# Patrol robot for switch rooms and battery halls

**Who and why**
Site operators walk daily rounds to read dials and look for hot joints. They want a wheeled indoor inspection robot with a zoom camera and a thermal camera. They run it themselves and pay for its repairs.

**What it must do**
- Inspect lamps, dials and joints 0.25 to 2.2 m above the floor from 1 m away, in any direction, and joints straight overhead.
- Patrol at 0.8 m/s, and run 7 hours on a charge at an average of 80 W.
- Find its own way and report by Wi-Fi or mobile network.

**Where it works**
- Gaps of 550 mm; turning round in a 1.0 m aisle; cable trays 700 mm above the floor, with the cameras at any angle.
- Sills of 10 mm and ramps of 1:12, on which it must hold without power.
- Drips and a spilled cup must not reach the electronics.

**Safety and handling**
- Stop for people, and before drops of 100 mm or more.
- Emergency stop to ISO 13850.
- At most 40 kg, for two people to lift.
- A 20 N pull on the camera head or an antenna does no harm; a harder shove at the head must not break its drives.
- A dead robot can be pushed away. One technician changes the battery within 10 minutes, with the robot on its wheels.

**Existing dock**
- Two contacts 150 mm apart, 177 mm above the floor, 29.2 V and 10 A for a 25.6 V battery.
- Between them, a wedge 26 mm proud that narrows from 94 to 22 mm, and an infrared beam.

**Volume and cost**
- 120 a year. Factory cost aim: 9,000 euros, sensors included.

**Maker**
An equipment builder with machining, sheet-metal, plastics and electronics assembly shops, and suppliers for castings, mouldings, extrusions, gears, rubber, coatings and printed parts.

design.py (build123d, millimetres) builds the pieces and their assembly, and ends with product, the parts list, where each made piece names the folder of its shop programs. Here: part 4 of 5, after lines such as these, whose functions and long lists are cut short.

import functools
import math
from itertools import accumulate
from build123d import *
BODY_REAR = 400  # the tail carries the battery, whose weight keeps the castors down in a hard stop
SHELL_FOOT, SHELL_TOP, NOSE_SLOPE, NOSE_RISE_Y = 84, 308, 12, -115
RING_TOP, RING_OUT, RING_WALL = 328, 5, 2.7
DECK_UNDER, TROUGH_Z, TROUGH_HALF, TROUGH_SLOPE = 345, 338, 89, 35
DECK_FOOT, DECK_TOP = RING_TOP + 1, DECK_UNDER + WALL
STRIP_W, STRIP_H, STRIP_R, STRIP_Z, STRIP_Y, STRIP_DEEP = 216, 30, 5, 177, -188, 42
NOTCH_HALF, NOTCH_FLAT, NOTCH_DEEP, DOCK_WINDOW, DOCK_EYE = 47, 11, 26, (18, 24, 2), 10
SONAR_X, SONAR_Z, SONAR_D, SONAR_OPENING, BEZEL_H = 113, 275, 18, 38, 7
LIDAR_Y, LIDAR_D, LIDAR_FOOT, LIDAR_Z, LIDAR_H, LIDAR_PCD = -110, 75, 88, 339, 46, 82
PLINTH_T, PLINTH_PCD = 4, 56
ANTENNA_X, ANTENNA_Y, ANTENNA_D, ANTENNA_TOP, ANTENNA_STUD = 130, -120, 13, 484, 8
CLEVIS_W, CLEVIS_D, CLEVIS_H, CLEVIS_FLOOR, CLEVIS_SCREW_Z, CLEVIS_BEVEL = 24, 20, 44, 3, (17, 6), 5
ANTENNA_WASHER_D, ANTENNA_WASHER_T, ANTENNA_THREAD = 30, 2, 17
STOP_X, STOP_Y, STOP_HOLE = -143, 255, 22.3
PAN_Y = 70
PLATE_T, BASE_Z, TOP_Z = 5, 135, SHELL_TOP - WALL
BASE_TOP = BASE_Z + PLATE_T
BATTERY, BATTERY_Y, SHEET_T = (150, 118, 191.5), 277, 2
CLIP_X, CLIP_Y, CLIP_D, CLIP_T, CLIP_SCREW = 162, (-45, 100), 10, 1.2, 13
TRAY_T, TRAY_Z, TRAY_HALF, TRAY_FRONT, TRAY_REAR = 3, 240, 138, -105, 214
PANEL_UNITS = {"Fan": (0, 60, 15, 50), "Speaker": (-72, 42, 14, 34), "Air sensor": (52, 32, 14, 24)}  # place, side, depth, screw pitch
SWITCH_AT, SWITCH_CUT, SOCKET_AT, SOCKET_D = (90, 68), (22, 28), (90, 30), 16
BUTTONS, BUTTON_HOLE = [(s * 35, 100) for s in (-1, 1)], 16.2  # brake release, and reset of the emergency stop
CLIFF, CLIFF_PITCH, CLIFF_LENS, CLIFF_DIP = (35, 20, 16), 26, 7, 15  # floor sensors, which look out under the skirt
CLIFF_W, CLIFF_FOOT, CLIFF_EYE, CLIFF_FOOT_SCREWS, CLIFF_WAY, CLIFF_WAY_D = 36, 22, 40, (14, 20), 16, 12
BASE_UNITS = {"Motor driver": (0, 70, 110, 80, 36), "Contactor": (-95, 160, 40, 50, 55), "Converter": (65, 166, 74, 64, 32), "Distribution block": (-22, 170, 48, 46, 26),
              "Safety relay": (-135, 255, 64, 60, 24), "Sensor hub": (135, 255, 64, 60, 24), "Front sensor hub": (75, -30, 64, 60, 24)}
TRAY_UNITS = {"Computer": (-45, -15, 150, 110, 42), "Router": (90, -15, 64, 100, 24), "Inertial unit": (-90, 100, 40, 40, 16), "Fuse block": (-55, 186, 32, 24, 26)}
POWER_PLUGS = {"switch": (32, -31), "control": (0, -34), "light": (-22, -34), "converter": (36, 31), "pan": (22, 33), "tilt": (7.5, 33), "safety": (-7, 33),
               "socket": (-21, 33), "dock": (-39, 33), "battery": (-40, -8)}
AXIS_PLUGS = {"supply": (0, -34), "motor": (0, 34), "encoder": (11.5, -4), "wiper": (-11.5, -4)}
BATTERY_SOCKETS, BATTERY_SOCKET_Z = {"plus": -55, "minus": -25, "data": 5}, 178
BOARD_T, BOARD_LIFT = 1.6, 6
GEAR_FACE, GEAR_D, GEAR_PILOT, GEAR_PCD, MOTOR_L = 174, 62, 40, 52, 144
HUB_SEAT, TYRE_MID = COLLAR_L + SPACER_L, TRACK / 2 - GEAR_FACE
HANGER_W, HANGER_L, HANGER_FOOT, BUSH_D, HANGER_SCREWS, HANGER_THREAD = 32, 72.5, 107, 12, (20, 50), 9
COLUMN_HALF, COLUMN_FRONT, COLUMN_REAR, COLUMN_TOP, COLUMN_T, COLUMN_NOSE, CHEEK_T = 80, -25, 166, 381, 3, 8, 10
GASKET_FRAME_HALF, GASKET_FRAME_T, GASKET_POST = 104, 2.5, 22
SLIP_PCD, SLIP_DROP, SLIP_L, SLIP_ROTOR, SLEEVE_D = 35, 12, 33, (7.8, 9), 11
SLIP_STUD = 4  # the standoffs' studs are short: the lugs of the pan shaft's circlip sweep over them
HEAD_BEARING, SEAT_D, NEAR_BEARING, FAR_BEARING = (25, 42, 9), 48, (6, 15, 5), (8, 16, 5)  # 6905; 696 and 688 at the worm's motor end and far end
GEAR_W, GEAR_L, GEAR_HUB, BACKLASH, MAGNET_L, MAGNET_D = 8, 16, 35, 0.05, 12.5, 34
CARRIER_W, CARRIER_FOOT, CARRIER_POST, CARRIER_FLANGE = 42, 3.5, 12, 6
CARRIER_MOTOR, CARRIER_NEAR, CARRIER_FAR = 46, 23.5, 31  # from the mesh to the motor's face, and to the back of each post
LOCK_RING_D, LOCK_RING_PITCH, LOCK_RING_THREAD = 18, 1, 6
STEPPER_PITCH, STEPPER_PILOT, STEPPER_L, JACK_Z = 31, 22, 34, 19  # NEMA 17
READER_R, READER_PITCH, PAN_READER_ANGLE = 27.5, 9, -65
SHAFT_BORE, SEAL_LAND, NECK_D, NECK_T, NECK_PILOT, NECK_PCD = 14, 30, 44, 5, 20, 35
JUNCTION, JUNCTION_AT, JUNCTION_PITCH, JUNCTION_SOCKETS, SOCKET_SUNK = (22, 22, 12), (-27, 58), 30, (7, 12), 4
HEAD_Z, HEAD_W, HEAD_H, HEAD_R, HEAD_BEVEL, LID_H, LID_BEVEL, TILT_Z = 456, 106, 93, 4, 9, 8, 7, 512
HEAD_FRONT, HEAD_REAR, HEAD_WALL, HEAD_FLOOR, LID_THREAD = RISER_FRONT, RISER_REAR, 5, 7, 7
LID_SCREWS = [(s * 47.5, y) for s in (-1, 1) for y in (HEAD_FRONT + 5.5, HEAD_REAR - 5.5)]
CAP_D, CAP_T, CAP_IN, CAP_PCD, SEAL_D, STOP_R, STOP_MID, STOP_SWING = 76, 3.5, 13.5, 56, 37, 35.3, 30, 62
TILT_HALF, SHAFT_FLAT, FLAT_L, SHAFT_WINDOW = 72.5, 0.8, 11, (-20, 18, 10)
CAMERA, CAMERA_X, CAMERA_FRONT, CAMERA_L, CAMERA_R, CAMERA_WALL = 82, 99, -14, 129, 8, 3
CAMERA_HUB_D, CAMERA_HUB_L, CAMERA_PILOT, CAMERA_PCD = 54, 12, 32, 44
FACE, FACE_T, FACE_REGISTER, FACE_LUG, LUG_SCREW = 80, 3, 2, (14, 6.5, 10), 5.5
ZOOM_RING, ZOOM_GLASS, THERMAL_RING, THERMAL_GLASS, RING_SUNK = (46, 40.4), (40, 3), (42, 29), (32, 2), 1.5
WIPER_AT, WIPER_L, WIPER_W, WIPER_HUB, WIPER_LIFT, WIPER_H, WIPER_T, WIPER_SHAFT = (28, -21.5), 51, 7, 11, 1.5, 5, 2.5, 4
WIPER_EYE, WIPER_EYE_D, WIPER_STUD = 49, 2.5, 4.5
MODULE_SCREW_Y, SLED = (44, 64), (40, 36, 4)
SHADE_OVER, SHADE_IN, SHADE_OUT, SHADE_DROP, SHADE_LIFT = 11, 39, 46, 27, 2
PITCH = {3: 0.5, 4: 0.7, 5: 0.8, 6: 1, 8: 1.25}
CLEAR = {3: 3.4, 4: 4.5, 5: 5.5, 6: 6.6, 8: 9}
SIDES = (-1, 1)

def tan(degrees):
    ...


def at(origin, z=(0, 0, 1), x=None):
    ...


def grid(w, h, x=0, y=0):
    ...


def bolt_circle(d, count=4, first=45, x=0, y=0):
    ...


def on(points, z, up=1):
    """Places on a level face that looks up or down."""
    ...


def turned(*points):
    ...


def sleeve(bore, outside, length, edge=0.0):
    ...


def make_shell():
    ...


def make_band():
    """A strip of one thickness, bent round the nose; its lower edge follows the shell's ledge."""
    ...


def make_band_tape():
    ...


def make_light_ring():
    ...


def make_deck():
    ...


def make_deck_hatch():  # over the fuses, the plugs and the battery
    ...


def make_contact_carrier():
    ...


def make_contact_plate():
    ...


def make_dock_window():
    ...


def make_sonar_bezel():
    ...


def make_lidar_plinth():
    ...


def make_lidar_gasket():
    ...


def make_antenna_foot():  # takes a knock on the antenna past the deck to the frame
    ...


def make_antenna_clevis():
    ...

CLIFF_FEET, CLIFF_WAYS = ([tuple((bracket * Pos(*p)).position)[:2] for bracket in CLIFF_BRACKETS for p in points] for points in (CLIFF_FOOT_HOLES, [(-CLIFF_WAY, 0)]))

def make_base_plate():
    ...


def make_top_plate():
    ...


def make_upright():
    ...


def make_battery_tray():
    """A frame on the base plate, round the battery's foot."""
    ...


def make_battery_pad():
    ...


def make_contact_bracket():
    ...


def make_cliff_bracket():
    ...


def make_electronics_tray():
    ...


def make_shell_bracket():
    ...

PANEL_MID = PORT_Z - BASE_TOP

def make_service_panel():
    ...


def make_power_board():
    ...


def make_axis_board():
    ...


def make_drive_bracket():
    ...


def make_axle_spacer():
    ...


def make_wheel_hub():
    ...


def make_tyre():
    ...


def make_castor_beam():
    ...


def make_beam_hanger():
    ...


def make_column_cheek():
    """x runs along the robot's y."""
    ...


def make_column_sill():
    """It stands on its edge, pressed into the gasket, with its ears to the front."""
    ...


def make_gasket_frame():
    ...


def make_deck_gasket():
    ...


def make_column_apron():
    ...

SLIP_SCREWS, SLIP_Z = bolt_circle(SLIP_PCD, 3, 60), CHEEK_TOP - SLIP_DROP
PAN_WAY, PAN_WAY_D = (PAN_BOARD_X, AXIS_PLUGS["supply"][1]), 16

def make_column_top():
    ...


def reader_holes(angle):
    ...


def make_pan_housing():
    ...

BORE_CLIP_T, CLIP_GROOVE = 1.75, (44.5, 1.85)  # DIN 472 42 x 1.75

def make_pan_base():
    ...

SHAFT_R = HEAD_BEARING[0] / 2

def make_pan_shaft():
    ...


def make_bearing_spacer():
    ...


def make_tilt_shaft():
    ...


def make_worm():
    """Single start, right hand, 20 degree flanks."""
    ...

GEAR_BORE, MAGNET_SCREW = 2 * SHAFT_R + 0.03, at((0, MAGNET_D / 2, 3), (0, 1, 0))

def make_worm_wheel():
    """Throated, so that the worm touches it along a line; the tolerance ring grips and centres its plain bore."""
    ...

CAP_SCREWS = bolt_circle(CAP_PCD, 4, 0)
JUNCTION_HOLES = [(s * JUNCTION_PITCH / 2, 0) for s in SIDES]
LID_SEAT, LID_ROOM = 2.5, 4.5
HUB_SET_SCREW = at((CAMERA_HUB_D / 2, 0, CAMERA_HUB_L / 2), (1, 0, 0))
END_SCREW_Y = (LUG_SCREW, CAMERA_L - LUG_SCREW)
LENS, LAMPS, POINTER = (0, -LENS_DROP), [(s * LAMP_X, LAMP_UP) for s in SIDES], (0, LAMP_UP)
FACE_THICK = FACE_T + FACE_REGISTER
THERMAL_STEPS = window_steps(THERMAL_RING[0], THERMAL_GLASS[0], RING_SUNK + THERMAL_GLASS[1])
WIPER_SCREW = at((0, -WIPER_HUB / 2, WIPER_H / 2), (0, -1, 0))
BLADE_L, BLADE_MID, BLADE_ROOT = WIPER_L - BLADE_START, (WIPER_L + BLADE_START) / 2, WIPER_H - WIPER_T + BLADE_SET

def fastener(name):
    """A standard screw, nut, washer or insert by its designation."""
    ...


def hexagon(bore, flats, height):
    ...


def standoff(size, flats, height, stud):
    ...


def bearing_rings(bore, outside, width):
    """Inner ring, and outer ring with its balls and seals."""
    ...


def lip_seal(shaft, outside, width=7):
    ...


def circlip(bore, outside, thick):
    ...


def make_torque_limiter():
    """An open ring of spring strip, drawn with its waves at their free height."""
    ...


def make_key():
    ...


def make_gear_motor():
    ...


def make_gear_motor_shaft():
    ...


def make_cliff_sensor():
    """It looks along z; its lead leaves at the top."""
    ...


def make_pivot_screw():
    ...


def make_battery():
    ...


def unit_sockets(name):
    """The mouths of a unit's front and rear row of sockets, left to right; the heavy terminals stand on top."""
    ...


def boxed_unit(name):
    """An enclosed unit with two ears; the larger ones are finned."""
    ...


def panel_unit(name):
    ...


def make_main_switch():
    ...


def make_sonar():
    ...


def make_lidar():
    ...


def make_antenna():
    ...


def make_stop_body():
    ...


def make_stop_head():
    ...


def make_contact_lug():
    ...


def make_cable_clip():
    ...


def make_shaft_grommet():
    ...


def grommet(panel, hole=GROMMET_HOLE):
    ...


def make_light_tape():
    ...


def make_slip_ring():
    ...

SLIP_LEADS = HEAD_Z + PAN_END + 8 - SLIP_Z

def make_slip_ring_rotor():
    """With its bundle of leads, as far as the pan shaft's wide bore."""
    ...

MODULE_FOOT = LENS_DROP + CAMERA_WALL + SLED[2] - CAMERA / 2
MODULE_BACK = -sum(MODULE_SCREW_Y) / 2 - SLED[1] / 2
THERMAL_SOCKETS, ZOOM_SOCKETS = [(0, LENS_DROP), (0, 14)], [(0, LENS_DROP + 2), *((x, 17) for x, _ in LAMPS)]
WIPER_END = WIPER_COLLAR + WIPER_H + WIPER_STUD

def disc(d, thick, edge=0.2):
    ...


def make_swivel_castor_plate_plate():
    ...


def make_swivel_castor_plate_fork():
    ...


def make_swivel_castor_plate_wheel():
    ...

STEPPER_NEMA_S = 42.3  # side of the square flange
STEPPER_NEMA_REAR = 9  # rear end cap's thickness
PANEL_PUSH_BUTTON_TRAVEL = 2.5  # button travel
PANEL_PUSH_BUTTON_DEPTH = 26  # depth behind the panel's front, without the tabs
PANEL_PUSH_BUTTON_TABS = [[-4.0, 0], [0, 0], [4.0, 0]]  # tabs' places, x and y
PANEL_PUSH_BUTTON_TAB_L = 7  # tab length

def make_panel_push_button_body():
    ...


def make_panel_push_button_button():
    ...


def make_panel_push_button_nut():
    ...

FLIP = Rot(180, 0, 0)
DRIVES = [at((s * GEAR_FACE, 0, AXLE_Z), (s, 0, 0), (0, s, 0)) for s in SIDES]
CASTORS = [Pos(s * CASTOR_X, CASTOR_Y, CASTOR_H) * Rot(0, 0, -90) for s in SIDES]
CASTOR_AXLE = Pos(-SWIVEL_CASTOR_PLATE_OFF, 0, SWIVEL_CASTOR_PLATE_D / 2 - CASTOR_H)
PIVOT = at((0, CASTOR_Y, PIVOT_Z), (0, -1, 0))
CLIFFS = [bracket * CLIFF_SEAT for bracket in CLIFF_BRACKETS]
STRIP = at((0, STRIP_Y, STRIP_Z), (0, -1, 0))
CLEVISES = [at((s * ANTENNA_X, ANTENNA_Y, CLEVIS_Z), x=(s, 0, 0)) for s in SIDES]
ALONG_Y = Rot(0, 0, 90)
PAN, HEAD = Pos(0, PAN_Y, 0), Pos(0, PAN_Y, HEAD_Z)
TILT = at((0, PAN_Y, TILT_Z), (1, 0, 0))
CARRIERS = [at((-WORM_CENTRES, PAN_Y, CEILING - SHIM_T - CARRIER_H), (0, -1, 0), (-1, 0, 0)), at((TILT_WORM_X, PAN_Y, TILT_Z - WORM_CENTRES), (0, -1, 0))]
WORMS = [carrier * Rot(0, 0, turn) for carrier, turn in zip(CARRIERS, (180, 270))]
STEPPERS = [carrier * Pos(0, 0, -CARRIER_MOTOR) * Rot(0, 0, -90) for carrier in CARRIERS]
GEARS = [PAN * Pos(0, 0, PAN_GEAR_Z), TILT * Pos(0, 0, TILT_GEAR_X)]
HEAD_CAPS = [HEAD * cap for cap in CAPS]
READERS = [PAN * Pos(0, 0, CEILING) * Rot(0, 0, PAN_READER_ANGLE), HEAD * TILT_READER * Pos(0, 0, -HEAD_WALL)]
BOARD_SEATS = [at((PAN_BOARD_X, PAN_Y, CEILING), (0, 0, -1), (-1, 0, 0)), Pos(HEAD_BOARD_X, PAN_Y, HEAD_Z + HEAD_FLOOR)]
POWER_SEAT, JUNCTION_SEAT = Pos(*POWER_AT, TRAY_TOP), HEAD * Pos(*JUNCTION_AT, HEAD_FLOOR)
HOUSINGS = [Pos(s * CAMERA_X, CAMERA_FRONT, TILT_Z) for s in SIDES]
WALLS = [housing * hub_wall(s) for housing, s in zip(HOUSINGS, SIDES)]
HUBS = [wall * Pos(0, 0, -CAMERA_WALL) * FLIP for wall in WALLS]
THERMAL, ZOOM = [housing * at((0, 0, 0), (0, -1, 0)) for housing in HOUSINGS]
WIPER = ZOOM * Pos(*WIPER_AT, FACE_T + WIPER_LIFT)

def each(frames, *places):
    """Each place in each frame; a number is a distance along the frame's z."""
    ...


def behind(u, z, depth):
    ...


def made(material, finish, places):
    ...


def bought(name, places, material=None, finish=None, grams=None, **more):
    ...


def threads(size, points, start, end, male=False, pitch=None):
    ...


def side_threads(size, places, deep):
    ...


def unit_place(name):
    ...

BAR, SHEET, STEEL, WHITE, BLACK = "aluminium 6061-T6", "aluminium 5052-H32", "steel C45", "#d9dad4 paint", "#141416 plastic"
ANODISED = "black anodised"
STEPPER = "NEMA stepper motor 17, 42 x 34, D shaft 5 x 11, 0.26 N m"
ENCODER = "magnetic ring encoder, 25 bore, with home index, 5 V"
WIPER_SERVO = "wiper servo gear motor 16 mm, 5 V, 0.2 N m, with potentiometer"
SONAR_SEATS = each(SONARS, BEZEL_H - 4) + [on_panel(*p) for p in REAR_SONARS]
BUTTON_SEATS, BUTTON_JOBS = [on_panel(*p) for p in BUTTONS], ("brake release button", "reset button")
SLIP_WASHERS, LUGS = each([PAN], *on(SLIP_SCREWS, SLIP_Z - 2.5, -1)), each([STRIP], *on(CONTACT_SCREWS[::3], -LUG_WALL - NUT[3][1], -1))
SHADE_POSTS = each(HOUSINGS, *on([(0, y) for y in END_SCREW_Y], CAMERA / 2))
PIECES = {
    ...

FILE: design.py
    "Locking ring, thread lock": bought("bearing locking ring M18 x 1 with hexagon socket", CARRIERS, "steel", "blackened steel", 11,
                                        threads=threads(LOCK_RING_D, [(0, 0)], CARRIER_FAR, CARRIER_FAR - LOCK_RING_THREAD, True, LOCK_RING_PITCH)),
    "Stepper": bought(STEPPER, STEPPERS, "die-cast aluminium", "aluminium", 53.2, threads=threads(3, grid(STEPPER_PITCH, STEPPER_PITCH), 0, -4.5)),
    "Stepper stator": bought(STEPPER, STEPPERS, "laminated steel", "black paint", 162.6),
    "Stepper leads": bought(STEPPER, STEPPERS, "copper wire in pvc", "red plastic", 0.23),
    "Stepper shaft": bought(STEPPER, each(WORMS, Pos(0, 0, -CARRIER_MOTOR) * ALONG_Y), "stainless steel 303", "ground steel", 2.7),
    "Stepper screw, thread lock": bought("ISO4762 M3x10", each(CARRIERS, *on(grid(STEPPER_PITCH, STEPPER_PITCH), CARRIER_FLANGE - CARRIER_MOTOR))),
    "Encoder ring": bought(ENCODER, each(GEARS, GEAR_L), "stainless steel 430", "dark grey", 32, threads=side_threads(3, [MAGNET_SCREW], MAGNET_D / 2 - SHAFT_R)),
    "Ring set screw, thread lock": bought("ISO4026 M3x4", each(GEARS, Pos(0, 0, GEAR_L) * MAGNET_SCREW * Pos(0, 0, SHAFT_R + 4 - MAGNET_D / 2))),
    "Pan encoder head": bought("magnetic encoder read head with home sensor, 5 V, short foot", READERS[:1], "PBT-GF30", BLACK, 4),
    "Tilt encoder head": bought("magnetic encoder read head with home sensor, 5 V, long foot", READERS[1:], "PBT-GF30", BLACK, 6, threads=threads(3, reader_holes(0), 0, -9)),
    "Pan encoder screw": bought("ISO7380 M3x16", each(READERS[:1], *on(reader_holes(0), -10, -1))),
    "Tilt encoder screw": bought("ISO10642 M3x12", each(READERS[1:], *on(reader_holes(0), HEAD_WALL))),
    # ---- head
    "Head body": made(BAR, WHITE, [HEAD]),
    "Neck screw, thread lock": bought("ISO10642 M4x12", each([HEAD], *on(bolt_circle(NECK_PCD), HEAD_FLOOR))),
    "Head junction": bought("plug-in junction for two camera leads, Ethernet and 12 V, keyed sockets of 1.25 pitch", [JUNCTION_SEAT], "PBT-GF30", BLACK, 9),
    "Junction screw": bought("ISO7380 M3x8", each([JUNCTION_SEAT], *on(JUNCTION_HOLES, 2))),
    "Head lid": made(BAR, WHITE, each([HEAD], HEAD_H)),
    "Lid screw": bought("ISO7380 M3x8", each([HEAD], *on(LID_SCREWS, HEAD_H + LID_SEAT))),
    "Bearing cap": made(BAR, ANODISED, HEAD_CAPS),
    "Cap screw": bought("ISO10642 M3x8", each(HEAD_CAPS, *on(CAP_SCREWS, CAP_T))),
    "Camera hub": made(BAR, "aluminium", HUBS),
    "Hub screw, thread lock": bought("ISO10642 M3x12", each(WALLS, *on(bolt_circle(CAMERA_PCD), 0))),
    "Hub set screw, thread lock": bought("ISO4026 M5x12", each(HUBS, HUB_SET_SCREW * Pos(0, 0, SHAFT_R - SHAFT_FLAT + 12 - CAMERA_HUB_D / 2))),
    "Tilt stop screw, thread lock": bought("ISO4762 M3x5", each(WALLS, Pos(STOP_R, 0))),
    "Thermal housing": made("aluminium 6063-T6", WHITE, HOUSINGS[:1]),
    "Zoom housing": made("aluminium 6063-T6", WHITE, HOUSINGS[1:]),
    "Thermal face": made(BAR, ANODISED, [THERMAL]),
    "Zoom face": made(BAR, ANODISED, [ZOOM]),
    "Rear cap": made(BAR, WHITE, each(HOUSINGS, at((0, CAMERA_L, 0), (0, 1, 0)))),
    "Face screw": bought("ISO7380 M3x8", each(HOUSINGS, *on([(0, y) for y in END_SCREW_Y], -CAMERA / 2, -1))),
    "Sunshade": made(SHEET, "#c9c8c0 paint", [housing * at((0, CAMERA_L / 2, CAMERA / 2 + SHADE_LIFT + SHEET_T / 2), x=(s, 0, 0)) for housing, s in zip(HOUSINGS, SIDES)]),
    "Shade spacer": bought("spacer sleeve 3.2 x 12 x 2", SHADE_POSTS, "aluminium", "aluminium", 0.6),
    "Shade screw": bought("ISO7380 M3x12", each(SHADE_POSTS, SHADE_LIFT + SHEET_T)),
    "Camera sled": made(SHEET, "aluminium", each(HOUSINGS, Pos(0, sum(MODULE_SCREW_Y) / 2, CAMERA_WALL - CAMERA / 2))),
    "Thermal camera": bought("thermal camera core 256 x 192, 12 V 2 W, Ethernet", each([THERMAL], Pos(*LENS)), "aluminium", ANODISED, 140),
    "Zoom camera": bought("zoom block camera 1920 x 1080, 12 V 5 W, Ethernet", each([ZOOM], Pos(*LENS)), "aluminium", ANODISED, 230),
    "Camera screw": bought("ISO7380 M3x12", each(HOUSINGS, *on([(0, y) for y in MODULE_SCREW_Y], -CAMERA / 2, -1))),
    "Thermal window": bought("germanium window 32 x 2", each([THERMAL], Pos(*LENS, FACE_T - THERMAL_STEPS[1][1])), "glass", "gold", 9),
    "Zoom window": bought("glass window 40 x 3", each([ZOOM], Pos(*LENS, FACE_T - ZOOM_GLASS[1])), "glass", "clear", 9),
    "Thermal ring": made(BAR, ANODISED, each([THERMAL], Pos(*LENS, FACE_T - RING_SUNK))),
    "Zoom ring": made("stainless steel 304", "stainless steel", each([ZOOM], Pos(*LENS, FACE_T - RING_SUNK))),
    "Fill lamp": bought("LED lamp module 15 mm with lens and driver, 12 V 1 W", each([ZOOM], *on(LAMPS, FACE_T)), "PC", "#e9e4b8 plastic", 5),
    "Light sensor": bought("light sensor module 6 mm, 5 V", each([THERMAL], *on([POINTER], FACE_T)), "PC", "#d8d8d8 plastic", 1),
    "Wiper servo": bought(WIPER_SERVO, each([ZOOM], Pos(*WIPER_AT, -FACE_REGISTER)), "steel", "zinc steel", 28, threads=threads(8, [(0, 0)], 0, FACE_THICK, True)),
    "Wiper servo shaft": bought(WIPER_SERVO, each([ZOOM], Pos(*WIPER_AT, -FACE_REGISTER)), "steel", "ground steel", 1, threads=threads(WIPER_SHAFT, [(0, 0)], WIPER_END - WIPER_STUD - 1.5, WIPER_END, True)),
    "Wiper arm": made(BAR, "aluminium", [WIPER]),
    "Wiper set screw, thread lock": bought("ISO4026 M3x4", each([WIPER], WIPER_SCREW)),
    "Wiper nut": bought("ISO4032 M4", each([WIPER], WIPER_H)),
    "Wiper blade": made("rubber EPDM", "black rubber", each([WIPER], Pos(0, BLADE_MID, BLADE_ROOT))),
}
for name, (entry, _) in PIECES.items():
    if "bought" not in entry:
        entry["folder"] = name.lower().replace(" ", "_")
for name in ("Thermal camera", "Zoom camera"):
    PIECES[name][0]["threads"] = [{"male": False, "d": 3, "pitch": PITCH[3], "from": [0, MODULE_FOOT, -y], "to": [0, MODULE_FOOT + 7, -y]} for y in MODULE_SCREW_Y]


def copies(name, shape=None):
    """The piece at each of its places; a standard fastener is drawn from its designation."""
    entry, places = PIECES[name]
    shape = shape or fastener(entry["bought"])
    return [place * shape for place in places]


# ================================================================ what moves, and how it goes together
def every(*names):
    return [f"{name}-{k + 1}" for name in names for k in range(len(PIECES[name][1]))]


def half(k, *names):
    """The first (0) or second (1) half of each piece's copies: left or right, pan or tilt."""
    return [copy for name in names for copy in every(name)[k * len(every(name)) // 2:(k + 1) * len(every(name)) // 2]]


def some(name, *numbers):
    return [f"{name}-{n}" for n in numbers]


def place_of(copy):
    name, _, number = copy.rpartition("-")
    return PIECES[name][1][int(number) - 1]


def point(place, *xyz):
    return [round(v, 3) + 0.0 for v in (place * Pos(*xyz or (0, 0, 0))).position]


def way(place, *xyz):
    return [round(v, 5) + 0.0 for v in (place * Pos(*xyz or (0, 0, 1))).position - place.position]


def put(what, side=(0, 0, 1), travel=80):
    return [{"put": [what] if isinstance(what, str) else what, "from": list(side), "travel": travel}]


def axial(what, sign=1, travel=25):
    """Steps for copies that go in along their own z: one step for each direction."""
    ways = {}
    for copy in what:
        ways.setdefault(tuple(way(place_of(copy), 0, 0, sign)), []).append(copy)
    return [step for side, group in ways.items() for step in put(group, side, travel)]


def fasten(*names):
    return [step for name in names for step in axial(every(name))]


def aside(name, first, *steps):
    return [{"group": name, "steps": [{"put": [first] if isinstance(first, str) else first}, *[step for group in steps for step in group]]}]


def bearing(name, number):
    return some(f"{name} inner", number) + some(f"{name} outer", number)


TOP, BELOW, FRONT, REAR = (0, 0, 1), (0, 0, -1), (0, -1, 0), (0, 1, 0)
HANDS, AXES = ("left", "right"), ("pan", "tilt")


def drive_module(k):
    return aside(f"{HANDS[k]} drive", half(k, "Drive bracket"), axial(half(k, "Gear motor", "Gear motor shaft"), -1, 60), axial(half(k, "Gear motor screw, thread lock")),
                 axial(half(k, "Earthing washer")), axial(half(k, "Earthing screw, thread lock")), axial(half(k, "Axle spacer"), travel=60), put(some("Key", k + 1), way(DRIVES[k], 1, 0, 0), 20))


def wheel(k):
    return (aside(f"{HANDS[k]} wheel", half(k, "Wheel hub"), [{"put": half(k, "Tyre"), "in_place": "poured"}]) + put(f"@{HANDS[k]} wheel", way(DRIVES[k]), 60)
            + axial(half(k, "Wheel washer")) + axial(half(k, "Wheel bolt, thread lock")))


def worm_drive(k):
    return aside(f"{AXES[k]} worm drive", half(k, "Worm carrier"),
                 axial(bearing("Small worm bearing", k + 1), travel=60), axial(half(k, "Worm"), travel=70), axial(bearing("Worm bearing", k + 1)), axial(half(k, "Locking ring, thread lock")),
                 axial(half(k, "Worm coupling"), -1, 30), axial(half(k, "Stepper", "Stepper stator", "Stepper leads", "Stepper shaft"), -1), axial(half(k, "Stepper screw, thread lock"), travel=14),
                 axial(half(k, "Coupling set screw, thread lock")))


def axis_board(k):
    posts = range(5 + 4 * k, 9 + 4 * k)
    return axial(some("Board standoff", *posts), travel=20) + axial(half(k, "Axis board"), travel=100) + axial(some("Board screw", *posts))


def camera(k):
    out, kind = (SIDES[k], 0, 0), ("Thermal", "Zoom")[k]
    fittings = [axial(every("Light sensor"), -1),
                axial(every("Fill lamp"), -1) + axial(every("Wiper servo", "Wiper servo shaft"), -1) + aside("wiper", "Wiper arm-1", axial(every("Wiper blade"), -1))
                + put("@wiper", FRONT, 20) + fasten("Wiper nut", "Wiper set screw, thread lock")][k]
    return (aside(f"{kind} front", f"{kind} face-1", fasten(f"{kind} window", f"{kind} ring"), fittings)
            + aside(f"{kind} pod", f"{kind} housing-1", [{"put": half(k, "Camera hub"), "path": [[4 * SIDES[k], 0, 0], [0, 90, 0]]}], axial(half(k, "Hub screw, thread lock")), axial(half(k, "Tilt stop screw, thread lock")),
                    put(half(k, "Camera sled"), FRONT), put(f"{kind} camera-1", FRONT), axial(half(k, "Camera screw")), put(f"@{kind} front", FRONT, 40))
            + put(f"@{kind} pod", out, 40) + axial(half(k, "Hub set screw, thread lock"), travel=60) + axial(half(k, "Rear cap")) + axial(half(k, "Face screw"), travel=12)
            + axial(half(k, "Shade spacer")) + axial(half(k, "Sunshade"), travel=40) + axial(half(k, "Shade screw")))


def assembly_order():
    steps = [{"put": ["Base plate-1"]}] + put(["Plate grommet-1", *every("Cliff grommet")])
    for k in (0, 1):
        steps += drive_module(k) + put(f"@{HANDS[k]} drive", BELOW) + axial(half(k, "Drive screw, thread lock")) + wheel(k)
    steps += aside("hanger", "Beam hanger-1", fasten("Pivot bush"))
    steps += aside("castors", "Castor beam-1", *[put(half(k, "Castor plate", "Castor fork", "Castor wheel"), BELOW) for k in (0, 1)], fasten("Castor screw, thread lock"), axial(every("Castor nut"), travel=12),
                   put("@hanger"), axial(every("Pivot screw"), travel=100), fasten("Pivot nut"))
    steps += put("@castors", BELOW) + fasten("Hanger screw, thread lock", "Upright") + axial(half(0, "Upright screw, thread lock"))
    for n, bracket in enumerate(every("Cliff bracket"), 1):
        steps += aside(f"floor sensor {n}", bracket, axial(some("Cliff sensor", n), -1), axial(some("Cliff sensor screw", 2 * n - 1, 2 * n))) + put(f"@floor sensor {n}", BELOW)
    steps += fasten("Cliff bracket screw, thread lock")
    steps += aside("panel", "Service panel-1", axial(every(*PANEL_UNITS), -1), fasten("Panel screw", "Main switch", "Charge socket", "Socket nut"), axial(half(1, "Sonar"), travel=50), axial(half(1, "Sonar nut"), travel=45),
                   *[axial(half(k, "Panel button", "Panel button cap"), travel=45) for k in (0, 1)], axial(every("Panel button nut"), -1, 45))
    for k, bracket in enumerate(every("Shell bracket")):
        steps += aside(f"bracket {k + 1}", bracket, axial(some("Clinch nut", k + 1), travel=10)) + put(f"@bracket {k + 1}")
    steps += put("@panel") + fasten("Contact bracket") + put(every("Bracket screw"), travel=170) + put(every(*BASE_UNITS))
    steps += fasten("Unit screw, thread lock", "Battery tray", "Battery tray screw, thread lock", "Cable clip", "Clip screw", "Tray standoff")
    steps += aside("tray", "Electronics tray-1", put("Tray grommet-1"), put(every(*TRAY_UNITS)), fasten("Tray unit screw, thread lock"),
                   axial(some("Board standoff", 1, 2, 3, 4)), fasten("Power board"), axial(some("Board screw", 1, 2, 3, 4)))
    steps += put("@tray") + fasten("Tray screw, thread lock")
    steps += aside("top", "Top plate-1", put(some("Plate grommet", 2, 3, 4)), fasten("Column cheek", "Cheek screw, thread lock", "Deck standoff", "Short standoff", "Gasket standoff"),
                   aside("gasket", "Gasket frame-1", put("Deck gasket-1")), put("@gasket"), fasten("Gasket frame screw, thread lock"), put(every("Column sill")), fasten("Sill screw, thread lock"))
    steps += put("@top") + axial(half(1, "Upright screw, thread lock"))
    steps += aside("band", "Band-1", put("Band tape-1", REAR, 170), fasten("Sonar bezel"), axial(half(0, "Sonar"), travel=50), axial(half(0, "Sonar nut"), travel=45))
    steps += aside("shell", "Shell-1", put("@band", FRONT, 170)) + put("@shell", travel=320)  # it lifts off again the same way, with its band and sonars
    steps += aside("light", "Light ring-1", fasten("Light tape")) + put("@light", travel=90) + fasten("Shell washer", "Shell screw", "Side screw")
    for k, hand in enumerate(HANDS):
        steps += aside(f"{hand} contact", half(k, "Contact plate"), axial(half(k, "Contact screw"), travel=30))
    steps += aside("contacts", "Contact carrier-1", fasten("Carrier insert", "Dock window"), axial(every("Dock receiver"), travel=35), *[put(f"@{hand} contact", FRONT, 30) for hand in HANDS],
                   *[axial(every(name), travel=35) for name in ("Contact nut", "Contact lug", "Lug nut")])
    steps += put("@contacts", FRONT, 60) + axial(every("Carrier screw"), travel=45) + put("Column apron-1") + fasten("Apron screw", "Lidar plinth", "Plinth screw")
    steps += aside("deck", "Deck-1", put(every("Antenna foot"), BELOW, 40), fasten("Antenna washer", "Antenna clevis"), axial(every("Antenna"), travel=70), fasten("Clevis screw"),
                   put(every("Emergency stop body", "Emergency stop head")), axial(every("Emergency stop nut"), travel=45))
    steps += put("@deck") + fasten("Deck screw", "Foot screw", "Lidar gasket") + put(every("Lidar", "Lidar cap")) + fasten("Lidar screw")
    # the pan shaft is pressed in while the upper inner ring stands on a tube; the lower bearing follows under a sleeve that bears on both its rings
    steps += aside("pan spindle", "Pan base-1", put("Pan bore circlip-1", travel=30), axial(bearing("Head bearing", 2)), put("Pan bore circlip-2", travel=25), fasten("Pan seal"), put("Pan shaft-1"),
                   put("Bearing spacer-1", BELOW, 60), put(bearing("Head bearing", 1), BELOW, 50), put("Encoder ring-1", BELOW, 40), put("Torque limiter-1", BELOW, 25),
                   put("Worm wheel-1", BELOW, 30), put("Pan shaft circlip-1", BELOW, 15), axial(half(0, "Ring set screw, thread lock")))
    steps += worm_drive(0) + aside("column top", "Column top-1", put("Column grommet-1"), fasten("Column nut", "Slip ring standoff"), put(every("Slip ring", "Slip ring rotor"), BELOW),
                                   fasten("Slip ring washer", "Slip ring screw", "Slip ring sleeve"))
    steps += aside("pan unit", "Pan housing-1", put("@pan spindle"), fasten("Pan base washer", "Pan base screw"),
                   [{"put": ["Pan encoder head-1"], "path": [way(READERS[0], 4, 0, 0), [0, 0, -45]]}], fasten("Pan encoder screw"), axis_board(0), put("Mesh shim-1", BELOW, 45),
                   [{"put": ["@pan worm drive"], "path": [[-2.3, 0, 0], [0, 0, -60]]}], axial(["Carrier dowel-1"], travel=45), fasten("Mesh screw, thread lock"), axial(half(0, "Worm carrier screw, thread lock")),
                   put("@column top", BELOW), fasten("Pan housing screw"))
    steps += put("@pan unit") + fasten("Column screw") + put("Head body-1") + fasten("Neck screw, thread lock") + axis_board(1) + put("Head junction-1", travel=100) + fasten("Junction screw")
    steps += put(some("Carrier dowel", 2, 3), travel=100) + put("Mesh shim-2", travel=100) + worm_drive(1) + put("@tilt worm drive", travel=100) + axial(half(1, "Worm carrier screw, thread lock"))
    steps += aside("tilt spindle", "Tilt shaft-1", put("Shaft grommet-1", REAR, 20), axial(some("Torque limiter", 2), travel=70), axial(some("Worm wheel", 2), travel=70),
                   axial(some("Encoder ring", 2), travel=60), axial(half(1, "Ring set screw, thread lock")))
    steps += [{"put": ["@tilt spindle"], "path": [[0, 0, 2.3], [-140, 0, 0]]}] + put("Tilt encoder head-1") + fasten("Tilt encoder screw")
    for k in (0, 1):
        steps += aside(f"{HANDS[k]} cap", half(k, "Bearing cap"), axial(bearing("Head bearing", 3 + k), -1), axial(half(k, "Tilt seal")))
        steps += put(f"@{HANDS[k]} cap", (SIDES[k], 0, 0), 45) + axial(half(k, "Cap screw"))
    steps += camera(0) + camera(1) + fasten("Head lid", "Lid screw")  # the cameras' leads are plugged into the junction before the lid goes on
    steps += put("Battery-1", travel=220) + aside("hatch", "Deck hatch-1", put(every("Battery pad"), BELOW, 20))
    return steps + put("@hatch") + fasten("Hatch screw")


def bodies():
    moving = {"castor beam": every("Castor beam", "Pivot screw", "Pivot nut", "Castor plate", "Castor screw, thread lock", "Castor nut"), "stop button": every("Emergency stop head")}
    for k, hand in enumerate(HANDS):
        moving[f"{hand} wheel"] = half(k, "Gear motor shaft", "Axle spacer", "Wheel hub", "Tyre", "Wheel washer", "Wheel bolt, thread lock") + some("Key", k + 1)
        moving[f"{hand} castor fork"], moving[f"{hand} castor wheel"] = half(k, "Castor fork"), half(k, "Castor wheel")
        moving[f"{AXES[k]} worm"] = half(k, "Worm", "Worm coupling", "Coupling set screw, thread lock", "Stepper shaft", "Worm bearing inner", "Small worm bearing inner")
    on_shaft = ("Head bearing inner", "Worm wheel", "Torque limiter", "Encoder ring", "Ring set screw, thread lock")
    moving["head"] = (every("Pan shaft", "Pan shaft circlip", "Slip ring rotor", "Slip ring sleeve", "Head body", "Neck screw, thread lock", "Head lid", "Lid screw", "Bearing cap", "Cap screw", "Tilt seal", "Tilt encoder head", "Tilt encoder screw")
                      + every("Head junction", "Junction screw") + some("Carrier dowel", 2, 3) + half(0, *on_shaft) + some("Board standoff", 9, 10, 11, 12) + some("Board screw", 9, 10, 11, 12)
                      + half(1, "Head bearing outer", "Worm carrier", "Mesh shim", "Worm carrier screw, thread lock", "Worm bearing outer", "Small worm bearing outer", "Locking ring, thread lock",
                             "Stepper", "Stepper stator", "Stepper leads", "Stepper screw, thread lock", "Axis board"))
    moving["cameras"] = (every("Tilt shaft", "Shaft grommet", "Camera hub", "Hub screw, thread lock", "Hub set screw, thread lock", "Tilt stop screw, thread lock", "Thermal housing", "Zoom housing", "Thermal face", "Zoom face", "Rear cap", "Face screw",
                               "Sunshade", "Shade spacer", "Shade screw", "Camera sled", "Thermal camera", "Zoom camera", "Camera screw", "Thermal window", "Zoom window", "Thermal ring", "Zoom ring",
                               "Fill lamp", "Light sensor", "Wiper servo") + half(1, *on_shaft))
    moving.update({job: half(k, "Panel button cap") for k, job in enumerate(BUTTON_JOBS)})
    moving["wiper"] = every("Wiper servo shaft", "Wiper arm", "Wiper nut", "Wiper set screw, thread lock", "Wiper blade")
    return {"chassis": ["Base plate-1"], **moving}


def hinge(name, parent, place, axis, moves=None, **more):
    return {"name": name, "type": "hinge", "on": parent, "moves": moves or name, "at": point(place), "axis": list(axis), **more}


def joints():
    out = [hinge("castor beam", "chassis", PIVOT, REAR, range=[-4, 4]),  # on a level floor it stands still: it rocks over a sill
           hinge("pan", "chassis", HEAD, TOP, "head", range=[-180, 180]), hinge("tilt", "head", TILT, (-1, 0, 0), "cameras", range=[-30, 90]),
           hinge("pan worm", "chassis", CARRIERS[0], FRONT), hinge("tilt worm", "head", CARRIERS[1], FRONT), hinge("wiper", "cameras", WIPER, FRONT, range=[0, 105]),
           {"name": "stop button", "type": "slide", "on": "chassis", "moves": "stop button", "at": [STOP_X, STOP_Y, DECK_TOP], "axis": list(BELOW), "range": [0, 4]}]
    out += [{"name": job, "type": "slide", "on": "chassis", "moves": job, "at": point(seat), "axis": list(FRONT), "range": [0, PANEL_PUSH_BUTTON_TRAVEL]} for job, seat in zip(BUTTON_JOBS, BUTTON_SEATS)]
    for k, hand in enumerate(HANDS):
        out += [hinge(f"{hand} wheel", "chassis", DRIVES[k] * Pos(0, 0, TYRE_MID), (1, 0, 0)), hinge(f"{hand} castor swivel", "castor beam", CASTORS[k], TOP, f"{hand} castor fork"),
                hinge(f"{hand} castor wheel", f"{hand} castor fork", CASTORS[k] * CASTOR_AXLE, (1, 0, 0))]
    return out


def joins():
    out = [["Band-1", "Shell-1", "glue"], ["Band tape-1", "Band-1", "glue"], ["Band tape-1", "Shell-1", "glue"],
           ["Light tape-1", "Light ring-1", "glue"], ["Dock window-1", "Contact carrier-1", "glue"], ["Dock receiver-1", "Contact carrier-1", "glue"],
           ["Main switch-1", "Service panel-1", "snap"], ["Slip ring sleeve-1", "Slip ring rotor-1", "press"], ["Slip ring sleeve-1", "Pan shaft-1", "press"], ["Wiper blade-1", "Wiper arm-1", "glue"],
           ["Light sensor-1", "Thermal face-1", "glue"], ["Pan seal-1", "Pan base-1", "press"], ["Shaft grommet-1", "Tilt shaft-1", "glue"]]
    out += [[f"{kind} {what}-1", f"{kind} face-1", "glue"] for kind in ("Thermal", "Zoom") for what in ("window", "ring")] + [[copy, "Zoom face-1", "glue"] for copy in every("Fill lamp")]
    out += [[nut, bracket, "press"] for nut, bracket in zip(every("Clinch nut"), every("Shell bracket"))] + [[nut, "Column top-1", "press"] for nut in every("Column nut")]
    out += [["Deck gasket-1", "Gasket frame-1", "glue"], ["Lidar gasket-1", "Lidar plinth-1", "press"]]
    out += [[pin, seat, "press"] for pin, seat in zip(every("Carrier dowel"), ("Pan housing-1", "Head body-1", "Head body-1"))]
    for k, shaft in enumerate(("Pan shaft-1", "Tilt shaft-1")):
        n = k + 1
        out += [[f"Tyre-{n}", f"Wheel hub-{n}", "overmould"], [f"Pivot bush-{n}", "Beam hanger-1", "press"], [f"Carrier insert-{n}", "Contact carrier-1", "press"],
                [f"Tilt seal-{n}", f"Bearing cap-{n}", "press"], [f"Head bearing outer-{n}", "Pan base-1", "press"], [f"Head bearing outer-{n + 2}", f"Bearing cap-{n}", "press"]]
        out += [[f"Battery pad-{n}", "Deck hatch-1", "glue"], *[[screw, f"Contact plate-{n}", "solder"] for screw in half(k, "Contact screw")]]
        for name, seat in (("Worm bearing inner", f"Worm-{n}"), ("Small worm bearing inner", f"Worm-{n}"), ("Head bearing inner", shaft), ("Torque limiter", shaft), ("Torque limiter", f"Worm wheel-{n}")):
            out += [[copy, seat, "press"] for copy in half(k, name)]
    return out


# ================================================================ cables
RED, DARK, GREY, BLUE = "red plastic", "black rubber", "grey plastic", "blue plastic"


def run(body, d, *corners):
    """Points and headings along a line of corners, each bent to a little over three diameters."""
    corners = [Vector(*c) for c in corners]
    ways = [(b - a).normalized() for a, b in zip(corners, corners[1:])]
    stops = [(corners[0], ways[0])]
    for corner, a, b in zip(corners[1:], ways, ways[1:]):
        back = 3.2 * d * tan(a.get_angle(b) / 2)
        stops += [(corner - a * back, a), (corner + b * back, b)] if back > 0.3 else []
    return [[body, [round(v, 2) for v in p], [round(v, 4) + 0.0 for v in heading]] for p, heading in stops + [(corners[-1], ways[-1])]]


def leave(mouth, straight):
    return [point(mouth), point(mouth, 0, 0, straight)]


def lead(d, finish, start, out, corners, end, into, body="chassis"):
    """A cable from one mouth to another, straight for out and into before them."""
    return {"d": d, "finish": finish, "through": run(body, d, *leave(start, out), *corners, *leave(end, into)[::-1])}


def socket(name, row, k, aside=0):
    return unit_place(name)[0] * unit_sockets(name)[row][k] * Pos(aside, 0)


def power_plug(name, aside=0, height=0):
    return POWER_SEAT * Pos(*POWER_PLUGS[name], BOARD_LIFT + BOARD_T) * Pos(aside, 0, height)


def axis_plug(k, name):
    return BOARD_SEATS[k] * Pos(*AXIS_PLUGS[name], BOARD_LIFT + BOARD_T)


def battery_socket(name, aside=0):
    return at((BATTERY_SOCKETS[name] + aside, BATTERY_Y - BATTERY[1] / 2 - 8, BASE_TOP + BATTERY_SOCKET_Z), FRONT)

def chassis_cables():
    def switch(u, z):
        return behind(SWITCH_AT[0] + u, SWITCH_AT[1] + z, 22)

    def panel(name, u=0, z=0):
        return behind(PANEL_UNITS[name][0] + u, PANEL_MID + z, SHEET_T + PANEL_UNITS[name][2])

    def slip(x, y):
        return PAN * Pos(x, y, SLIP_Z - SLIP_L) * FLIP

    def computer(row, k):
        return socket("Computer", row, k)

    def button(k, tab):
        return behind(*BUTTONS[k], PANEL_PUSH_BUTTON_DEPTH + PANEL_PUSH_BUTTON_TAB_L) * Pos(*PANEL_PUSH_BUTTON_TABS[tab])

    def front_hub(row, k, aside=0):
        return socket("Front sensor hub", row, k, aside)

    def clipped(side, layer, front, rear):
        return [(side * CLIP_X, y, BASE_TOP + CLIP_T + CLIP_D / 2 + 2 * layer) for y in (front, rear)]

    lugs = each(LUGS, Pos(0, 6, 0.6))
    sonars, cliffs = each(SONAR_SEATS, Pos(0, 0, -38) * FLIP), each(CLIFFS, at((0, CLIFF[1] / 2, -CLIFF[2] / 2), REAR))
    antennas = each(CLEVISES, Pos(0, 0, CLEVIS_FLOOR - ANTENNA_THREAD) * FLIP)
    xt60, xt30 = 3.6, 2.5  # half the pitch of a plug's poles

    def floor_lead(k, rise, corners, end, into):
        return lead(3, GREY, cliffs[k], 2, [(*CLIFF_WAYS[k], BASE_TOP + rise), *corners], end, into)

    return [
        # battery, switch and drives
        lead(4, RED, battery_socket("plus"), 22, [], socket("Fuse block", 0, 0), 13),
        lead(4, RED, socket("Fuse block", 0, 1, -2.5), 23, [(-85, 217, 295)], switch(-5, 6), 141),
        lead(4, RED, socket("Fuse block", 0, 1, 2.5), 16, [], power_plug("battery", xt60, 11), 24),
        lead(4, DARK, battery_socket("minus", -5), 40, [], power_plug("battery", -xt60, 11), 12),
        lead(4, DARK, battery_socket("minus", 5), 38, [(-18, 169, 295)], power_plug("switch", xt60, 11), 33),
        lead(4, RED, switch(5, -6), 20, [(-91, 359, 295), (-91, 150, 295)], power_plug("switch", -xt60, 11), 32),
        lead(4, RED, switch(-5, -6), 100, [], socket("Contactor", 1, 0), 17),
        lead(4, RED, socket("Contactor", 0, 1), 16, [(-39, 146, 212)], socket("Motor driver", 1, 0), 33),
        lead(4, DARK, battery_socket("minus"), 16, [(-5, 194, 287), (8, 101, 260)], socket("Motor driver", 1, 1), 20),
        lead(6, DARK, DRIVES[0] * Pos(7, 8, -MOTOR_L - 3) * FLIP, 23, [], socket("Motor driver", 0, 2), 34),
        lead(6, DARK, DRIVES[1] * Pos(-7, 8, -MOTOR_L - 3) * FLIP, 23, [], socket("Motor driver", 0, 3), 34),
        lead(4, BLUE, computer(0, 8), 44, [(20, -117, 175)], socket("Motor driver", 0, 4), 14),
        # stop circuit
        lead(5, DARK, power_plug("safety"), 35, [(-111, 215, 285), (-111, 219, 240)], socket("Safety relay", 0, 3), 23),
        lead(5, GREY, Pos(STOP_X, STOP_Y, DECK_TOP - 36) * FLIP, 19, [(-143, 314, 292)], socket("Safety relay", 1, 1), 26),
        lead(3, GREY, socket("Safety relay", 0, 2), 12, [(-117, 209, 206)], socket("Contactor", 0, 0), 13),
        lead(3, GREY, socket("Safety relay", 0, 1), 9, [(-117, 131, 147)], socket("Motor driver", 1, 2), 14),
        lead(3, GREY, socket("Safety relay", 0, 0), 17, [(-157, 204, 268)], computer(1, 0), 161),
        lead(2, GREY, button(1, 0), 12, [(-31, 356, 165), (-100, 356, 165)], socket("Safety relay", 1, 3, -2), 40),
        lead(2, GREY, button(1, 1), 16, [(-35, 352, 165), (-97, 352, 165)], socket("Safety relay", 1, 3, 2), 38),
        lead(2, RED, socket("Safety relay", 1, 2), 20, [(-127, 308, 225), (-100, 350, 225), (35, 350, 225)], button(0, 1), 18),
        lead(2, RED, button(0, 0), 18, [(82, 350, 232), (82, 205, 215), (7, 128, 190)], socket("Motor driver", 1, 3), 15),
        lead(3, GREY, front_hub(1, 0), 10, [], socket("Motor driver", 0, 5), 10),
        lead(3, GREY, socket("Sensor hub", 0, 2), 10, [(135, 208, 180), (120, 123, 180)], socket("Motor driver", 1, 5), 10),
        # charging
        lead(3, RED, lugs[0], 99, [*clipped(-1, -1, -71, 176), (-143, 176, 281)], power_plug("dock", xt30, 11), 20),
        lead(3, DARK, lugs[1], 95, [*clipped(-1, 1, -65, 114), (-137, 180, 275)], power_plug("dock", -xt30, 11), 14),
        lead(4, DARK, behind(*SOCKET_AT, 16), 151, [(-83, 212, 275), (-9, 211, 275)], power_plug("socket"), 24),
        # 12 V and light
        lead(5, DARK, power_plug("converter"), 27, [(93, 220, 278), (93, 220, 230)], socket("Converter", 1, 3), 52),
        lead(4, DARK, socket("Converter", 0, 0), 16, [], socket("Distribution block", 0, 2), 21),
        lead(4, DARK, socket("Distribution block", 0, 0), 45, [(-5, 97, 230)], computer(1, 6), 54),
        lead(3, DARK, socket("Distribution block", 1, 2), 21, [(-6, 117, 194), (4, 97, 249)], socket("Router", 1, 2), 57),
        lead(4, DARK, socket("Distribution block", 0, 1), 32, [], slip(4, 4), 75),
        lead(2.5, DARK, socket("Distribution block", 1, 0), 15, [(-83, 190, 188), (-83, 345, 195)], panel("Fan", 24, 20), 39),
        lead(2.5, DARK, socket("Distribution block", 1, 1, 2.5), 11, [(5, 209, 178), (115, 209, 172)], socket("Sensor hub", 0, 0, 2.5), 12),
        lead(2.5, DARK, socket("Distribution block", 1, 1, -2.5), 40, [(120, 150, 209), *clipped(1, 0, 125, 30)], front_hub(1, 3, -2.5), 20),
        lead(3, DARK, Pos(-110, BODY_REAR - 12, SHELL_TOP + RING_WALL + 2), 27, [(-114, 146, 340), (-114, 145, 291)], power_plug("light"), 40),
        # signals and sensors
        lead(4, GREY, power_plug("control"), 26, [(30, 63, 277)], computer(1, 8), 12),
        lead(3, GREY, battery_socket("data"), 129, [], computer(1, 5), 17),
        lead(2.5, GREY, panel("Speaker"), 41, [(83, 344, 267), (83, 148, 267)], computer(1, 3), 105),
        lead(3, GREY, panel("Air sensor"), 28, [(-93, 355, 248), (-93, 160, 248)], computer(1, 2), 62),
        lead(3, GREY, socket("Inertial unit", 0, 1), 19, [], computer(1, 1), 12),
        lead(4, GREY, sonars[0], 16, [(-103, -113, 215), (67, 18, 215)], front_hub(1, 1), 15),
        lead(4, GREY, sonars[1], 16, [(103, -113, 215), (82, 18, 215)], front_hub(1, 2), 15),
        lead(2.5, GREY, STRIP * Pos(0, 0, 0.5 - STRIP_DEEP) * FLIP, 15, [(82, -125, 165)], front_hub(0, 2), 20),
        lead(3, GREY, front_hub(1, 3, 2.5), 12, [(95, 15, 200), (-15, -115, 200)], computer(0, 6), 42),
        lead(3, GREY, socket("Sensor hub", 0, 0, -2.5), 15, [(103, 217, 191), (100, 220, 248), (84, 59, 247)], computer(1, 4), 16),
        floor_lead(0, 14, [], front_hub(0, 0), 14),
        floor_lead(1, 14, [], front_hub(0, 1), 25),
        floor_lead(2, 14, [], front_hub(0, 3), 14),
        floor_lead(3, 14, [(-174, 345, 154)], socket("Sensor hub", 1, 1), 58),
        floor_lead(4, 14, [], socket("Sensor hub", 0, 3), 14),
        lead(4, GREY, sonars[2], 41, [], socket("Sensor hub", 1, 2), 28),
        lead(4, GREY, sonars[3], 129, [(-100, 215, 154)], socket("Sensor hub", 0, 1), 16),
        lead(4, BLUE, computer(0, 7), 15, [(14, -89, 261)], socket("Router", 0, 0), 18),
        lead(5, BLUE, Pos(0, LIDAR_Y, LIDAR_Z) * FLIP, 81, [], socket("Router", 0, 1), 41),
        lead(3, DARK, antennas[0], 26, [(100, -123, 310)], socket("Router", 0, 2), 55),
        lead(3, DARK, antennas[1], 23, [(112, -122, 311)], socket("Router", 0, 3), 54),
        # up the column
        lead(4, BLUE, socket("Router", 1, 0), 24, [], slip(-4, -4), 72),
        lead(4, BLUE, socket("Router", 1, 1), 28, [], slip(4, -4), 58),
        lead(4, DARK, power_plug("tilt"), 55, [(-4, 203, 309)], slip(-4, 4), 22),
        lead(4, DARK, power_plug("pan"), 59, [(6, 192, 310)], axis_plug(0, "supply"), 95),
    ]


def head_cables():
    def rotor(x, y):
        return PAN * Pos(x, y, SLIP_Z + SLIP_LEADS)

    def leads(k):
        return STEPPERS[k] * at((0, -STEPPER_NEMA_S / 2 - 12, 0.6 * STEPPER_NEMA_REAR - STEPPER_L), FRONT)

    def module(face, socket_at):
        return face * Pos(*LENS) * Pos(*socket_at, MODULE_BACK + SOCKET_SUNK) * FLIP

    def over_tilt(d, finish, below, x, z, beyond, aside=0):
        """A loop behind the tilt shaft takes up its swing; the cable then runs in at the shaft's window."""
        inside = run("cameras", d, (x, PAN_Y + 22, TILT_Z + z), (x, PAN_Y + aside, TILT_Z + z), *beyond)
        return {"d": d, "finish": finish, "through": run("head", d, *below) + inside}

    def lean_back(mouth):
        """A camera's lead bows away from the shaft, so that it is still slack at both of the tilt's stops."""
        return [*leave(mouth, 10), point(mouth, 0, 6, 28), point(mouth, 0, 2, 34)]

    window = SHAFT_WINDOW[0]
    junction = each([JUNCTION_SEAT], *on(grid(*JUNCTION_SOCKETS), JUNCTION[2] - SOCKET_SUNK))  # front and rear on the left, then on the right
    lamps = each([ZOOM], *on(LAMPS, FACE_T - 16, -1))
    return [
        lead(3, GREY, leads(0), 29, [], axis_plug(0, "motor"), 15),
        lead(2.5, GREY, READERS[0] * Pos(READER_R + 0.5, 0, -10) * FLIP, 11, [], axis_plug(0, "encoder"), 14),
        lead(3, GREY, leads(1), 24, [], axis_plug(1, "motor"), 15, "head"),
        lead(3.5, BLUE, rotor(1.5, 2.5), 90, [], junction[3], 15, "head"),
        lead(3.5, BLUE, rotor(-2.5, 1.5), 98, [(-13, 128, 489)], junction[1], 18, "head"),
        lead(4, DARK, rotor(0.5, -2.5), 98, [], axis_plug(1, "supply"), 18, "head"),
        lead(2.5, GREY, READERS[1] * Pos(READER_R + 0.5, 0, HEAD_WALL - CAP_IN - 12) * FLIP, 42, [], axis_plug(1, "encoder"), 8, "head"),
        over_tilt(3.5, BLUE, lean_back(junction[0]), window - 4, 0, leave(module(THERMAL, THERMAL_SOCKETS[0]), 16)[::-1]),
        over_tilt(3.5, BLUE, lean_back(junction[2]), window + 1, 2, leave(module(ZOOM, ZOOM_SOCKETS[0]), 16)[::-1]),
        *[over_tilt(1.6, finish, [*leave(axis_plug(1, "wiper") * Pos(0, pin), 15 - pin), *[(window + 4 + u, PAN_Y + 40, z) for z in (487, 499)]], window + 4 + u, -2.3,
                    [(CAMERA_X + WIPER_AT[0] + u, PAN_Y + u, TILT_Z - 2.3), *leave(ZOOM * Pos(*WIPER_AT, -FACE_REGISTER - 30) * Pos(u, 0) * FLIP, 25)[::-1]], u)
          for u, pin, finish in ((-2, 3, RED), (0, 1, DARK), (2, -1, GREY))],  # the wiper servo's 5 V, ground and signal
        *[lead(2, GREY, lamp_end, 85, [], module(ZOOM, socket_at), 18, "cameras") for lamp_end, socket_at in zip(lamps, ZOOM_SOCKETS[1:])],
        lead(2, GREY, THERMAL * Pos(*POINTER, FACE_T - 12) * FLIP, 80, [], module(THERMAL, THERMAL_SOCKETS[1]), 18, "cameras"),
    ]


if __name__ == "__main__":
    assembly = Compound(children=[
        *copies("Base plate", make_base_plate()),  # Base plate
        *copies("Top plate", make_top_plate()),  # Top plate
        *copies("Upright", make_upright()),  # Upright
        *copies("Upright screw, thread lock"),  # Upright screw, thread lock
        *copies("Battery tray", make_battery_tray()),  # Battery tray
        *copies("Battery tray screw, thread lock"),  # Battery tray screw, thread lock
        *copies("Battery", make_battery()),  # Battery
        *copies("Battery pad", make_battery_pad()),  # Battery pad
        *copies("Tray standoff", standoff(5, 8, TRAY_Z - BASE_TOP, 8)),  # Tray standoff
        *copies("Electronics tray", make_electronics_tray()),  # Electronics tray
        *copies("Tray screw, thread lock"),  # Tray screw, thread lock
        *copies("Cable clip", make_cable_clip()),  # Cable clip
        *copies("Clip screw"),  # Clip screw
        *copies("Contact bracket", make_contact_bracket()),  # Contact bracket
        *copies("Shell bracket", make_shell_bracket()),  # Shell bracket
        *copies("Clinch nut"),  # Clinch nut
        *copies("Service panel", make_service_panel()),  # Service panel
        *copies("Bracket screw"),  # Bracket screw
        *copies("Plate grommet", grommet(PLATE_T)),  # Plate grommet
        *copies("Tray grommet", grommet(TRAY_T)),  # Tray grommet
        *copies("Drive bracket", make_drive_bracket()),  # Drive bracket
        *copies("Drive screw, thread lock"),  # Drive screw, thread lock
        *copies("Earthing washer"),  # Earthing washer
        *copies("Earthing screw, thread lock"),  # Earthing screw, thread lock
        *copies("Gear motor", make_gear_motor()),  # Gear motor
        *copies("Gear motor shaft", make_gear_motor_shaft()),  # Gear motor shaft
        *copies("Gear motor screw, thread lock"),  # Gear motor screw, thread lock
        *copies("Axle spacer", make_axle_spacer()),  # Axle spacer
        *copies("Key", make_key()),  # Key
        *copies("Wheel hub", make_wheel_hub()),  # Wheel hub
        *copies("Tyre", make_tyre()),  # Tyre
        *copies("Wheel washer", turned(*sleeve(5.5, 22, 2))),  # Wheel washer
        *copies("Wheel bolt, thread lock"),  # Wheel bolt, thread lock
        *copies("Beam hanger", make_beam_hanger()),  # Beam hanger
        *copies("Hanger screw, thread lock"),  # Hanger screw, thread lock
        *copies("Pivot bush", turned((4.01, 2), (8, 2), (8, 0), (BUSH_D / 2, 0), (BUSH_D / 2, -10, 0.4), (4.01, -10))),  # Pivot bush
        *copies("Castor beam", make_castor_beam()),  # Castor beam
        *copies("Pivot screw", make_pivot_screw()),  # Pivot screw
        *copies("Pivot nut"),  # Pivot nut
        *copies("Castor plate", make_swivel_castor_plate_plate()),  # Castor plate
        *copies("Castor fork", make_swivel_castor_plate_fork()),  # Castor fork
        *copies("Castor wheel", make_swivel_castor_plate_wheel()),  # Castor wheel
        *copies("Castor screw, thread lock"),  # Castor screw, thread lock
        *copies("Castor nut"),  # Castor nut
        *copies("Motor driver", boxed_unit("Motor driver")),  # Motor driver
        *copies("Contactor", boxed_unit("Contactor")),  # Contactor
        *copies("Converter", boxed_unit("Converter")),  # Converter
        *copies("Distribution block", boxed_unit("Distribution block")),  # Distribution block
        *copies("Fuse block", boxed_unit("Fuse block")),  # Fuse block
        *copies("Computer", boxed_unit("Computer")),  # Computer
        *copies("Router", boxed_unit("Router")),  # Router
        *copies("Inertial unit", boxed_unit("Inertial unit")),  # Inertial unit
        *copies("Safety relay", boxed_unit("Safety relay")),  # Safety relay
        *copies("Sensor hub", boxed_unit("Sensor hub")),  # Sensor hub
        *copies("Front sensor hub", boxed_unit("Front sensor hub")),  # Front sensor hub
        *copies("Cliff bracket", make_cliff_bracket()),  # Cliff bracket
        *copies("Cliff bracket screw, thread lock"),  # Cliff bracket screw, thread lock
        *copies("Cliff sensor", make_cliff_sensor()),  # Cliff sensor
        *copies("Cliff sensor screw"),  # Cliff sensor screw
        *copies("Cliff grommet", grommet(PLATE_T, CLIFF_WAY_D)),  # Cliff grommet
        *copies("Unit screw, thread lock"),  # Unit screw, thread lock
        *copies("Tray unit screw, thread lock"),  # Tray unit screw, thread lock
        *copies("Power board", make_power_board()),  # Power board
        *copies("Axis board", make_axis_board()),  # Axis board
        *copies("Board standoff", standoff(3, 5.5, BOARD_LIFT, 6)),  # Board standoff
        *copies("Board screw"),  # Board screw
        *copies("Fan", panel_unit("Fan")),  # Fan
        *copies("Speaker", panel_unit("Speaker")),  # Speaker
        *copies("Air sensor", panel_unit("Air sensor")),  # Air sensor
        *copies("Panel screw"),  # Panel screw
        *copies("Main switch", make_main_switch()),  # Main switch
        *copies("Charge socket", turned((0, -8), (6, -8), (6, 2), (9.5, 2, 0.5), (9.5, 0), (SOCKET_D / 2, 0), (SOCKET_D / 2, -16), (0, -16))),  # Charge socket
        *copies("Socket nut", hexagon(SOCKET_D, 19, 3)),  # Socket nut
        *copies("Panel button", make_panel_push_button_body()),  # Panel button
        *copies("Panel button cap", make_panel_push_button_button()),  # Panel button cap
        *copies("Panel button nut", make_panel_push_button_nut()),  # Panel button nut
        *copies("Shell", make_shell()),  # Shell
        *copies("Band", make_band()),  # Band
        *copies("Band tape", make_band_tape()),  # Band tape
        *copies("Light ring", make_light_ring()),  # Light ring
        *copies("Light tape", make_light_tape()),  # Light tape
        *copies("Deck", make_deck()),  # Deck
        *copies("Shell washer"),  # Shell washer
        *copies("Shell screw"),  # Shell screw
        *copies("Side screw"),  # Side screw
        *copies("Deck standoff", standoff(4, 7, DECK_UNDER - TOP_Z, 8)),  # Deck standoff
        *copies("Short standoff", standoff(4, 7, LIDAR_Z - PLINTH_T - TOP_Z, 8)),  # Short standoff
        *copies("Deck screw"),  # Deck screw
        *copies("Gasket standoff", standoff(4, 7, GASKET_POST, 8)),  # Gasket standoff
        *copies("Gasket frame", make_gasket_frame()),  # Gasket frame
        *copies("Gasket frame screw, thread lock"),  # Gasket frame screw, thread lock
        *copies("Deck gasket", make_deck_gasket()),  # Deck gasket
        *copies("Deck hatch", make_deck_hatch()),  # Deck hatch
        *copies("Hatch screw"),  # Hatch screw
        *copies("Contact carrier", make_contact_carrier()),  # Contact carrier
        *copies("Carrier insert"),  # Carrier insert
        *copies("Carrier screw"),  # Carrier screw
        *copies("Contact plate", make_contact_plate()),  # Contact plate
        *copies("Contact screw"),  # Contact screw
        *copies("Contact nut"),  # Contact nut
        *copies("Contact lug", make_contact_lug()),  # Contact lug
        *copies("Lug nut"),  # Lug nut
        *copies("Dock window", make_dock_window()),  # Dock window
        *copies("Dock receiver", disc(DOCK_EYE, STRIP_DEEP - NOTCH_DEEP - 3)),  # Dock receiver
        *copies("Sonar bezel", make_sonar_bezel()),  # Sonar bezel
        *copies("Sonar", make_sonar()),  # Sonar
        *copies("Sonar nut", hexagon(SONAR_D, 24, 4)),  # Sonar nut
        *copies("Lidar plinth", make_lidar_plinth()),  # Lidar plinth
        *copies("Plinth screw"),  # Plinth screw
        *copies("Lidar gasket", make_lidar_gasket()),  # Lidar gasket
        *copies("Lidar", make_lidar()),  # Lidar
        *copies("Lidar cap", turned((0, 0), (LIDAR_D / 2 - 2, 0), (LIDAR_D / 2, 1.5), (LIDAR_D / 2, 5, 1.8), (0, 5))),  # Lidar cap
        *copies("Lidar screw"),  # Lidar screw
        *copies("Antenna clevis", make_antenna_clevis()),  # Antenna clevis
        *copies("Antenna washer", turned(*sleeve(CLEAR[ANTENNA_STUD], ANTENNA_WASHER_D, ANTENNA_WASHER_T))),  # Antenna washer
        *copies("Antenna", make_antenna()),  # Antenna
        *copies("Antenna foot", make_antenna_foot()),  # Antenna foot
        *copies("Foot screw"),  # Foot screw
        *copies("Clevis screw"),  # Clevis screw
        *copies("Emergency stop body", make_stop_body()),  # Emergency stop body
        *copies("Emergency stop head", make_stop_head()),  # Emergency stop head
        *copies("Emergency stop nut", hexagon(22, 27, 6)),  # Emergency stop nut
        *copies("Column cheek", make_column_cheek()),  # Column cheek
        *copies("Cheek screw, thread lock"),  # Cheek screw, thread lock
        *copies("Column sill", make_column_sill()),  # Column sill
        *copies("Sill screw, thread lock"),  # Sill screw, thread lock
        *copies("Column apron", make_column_apron()),  # Column apron
        *copies("Apron screw"),  # Apron screw
        *copies("Column top", make_column_top()),  # Column top
        *copies("Column grommet", grommet(COLUMN_T, PAN_WAY_D)),  # Column grommet
        *copies("Column screw"),  # Column screw
        *copies("Pan housing", make_pan_housing()),  # Pan housing
        *copies("Pan housing screw"),  # Pan housing screw
        *copies("Column nut"),  # Column nut
        *copies("Pan base", make_pan_base()),  # Pan base
        *copies("Pan base washer"),  # Pan base washer
        *copies("Pan base screw"),  # Pan base screw
        *copies("Slip ring standoff", standoff(3, 5.5, SLIP_DROP, SLIP_STUD)),  # Slip ring standoff
        *copies("Slip ring", make_slip_ring()),  # Slip ring
        *copies("Slip ring rotor", make_slip_ring_rotor()),  # Slip ring rotor
        *copies("Slip ring sleeve", turned(*sleeve(7, SLEEVE_D, SLIP_LEADS - 3))),  # Slip ring sleeve
        *copies("Slip ring washer", turned(*sleeve(3.2, 9, 0.8))),  # Slip ring washer
        *copies("Slip ring screw"),  # Slip ring screw
        *copies("Pan shaft", make_pan_shaft()),  # Pan shaft
        *copies("Tilt shaft", make_tilt_shaft()),  # Tilt shaft
        *copies("Shaft grommet", make_shaft_grommet()),  # Shaft grommet
        *copies("Head bearing inner", bearing_rings(*HEAD_BEARING)[0]),  # Head bearing inner
        *copies("Head bearing outer", bearing_rings(*HEAD_BEARING)[1]),  # Head bearing outer
        *copies("Bearing spacer", make_bearing_spacer()),  # Bearing spacer
        *copies("Pan bore circlip", circlip(36.5, CLIP_GROOVE[0], BORE_CLIP_T)),  # Pan bore circlip
        *copies("Pan shaft circlip", circlip(23.9, 30, 1.2)),  # Pan shaft circlip
        *copies("Pan seal", lip_seal(SEAL_LAND, HEAD_BEARING[1], 6)),  # Pan seal
        *copies("Tilt seal", lip_seal(2 * SHAFT_R, SEAL_D)),  # Tilt seal
        *copies("Worm wheel", make_worm_wheel()),  # Worm wheel
        *copies("Torque limiter", make_torque_limiter()),  # Torque limiter
        *copies("Worm", make_worm()),  # Worm
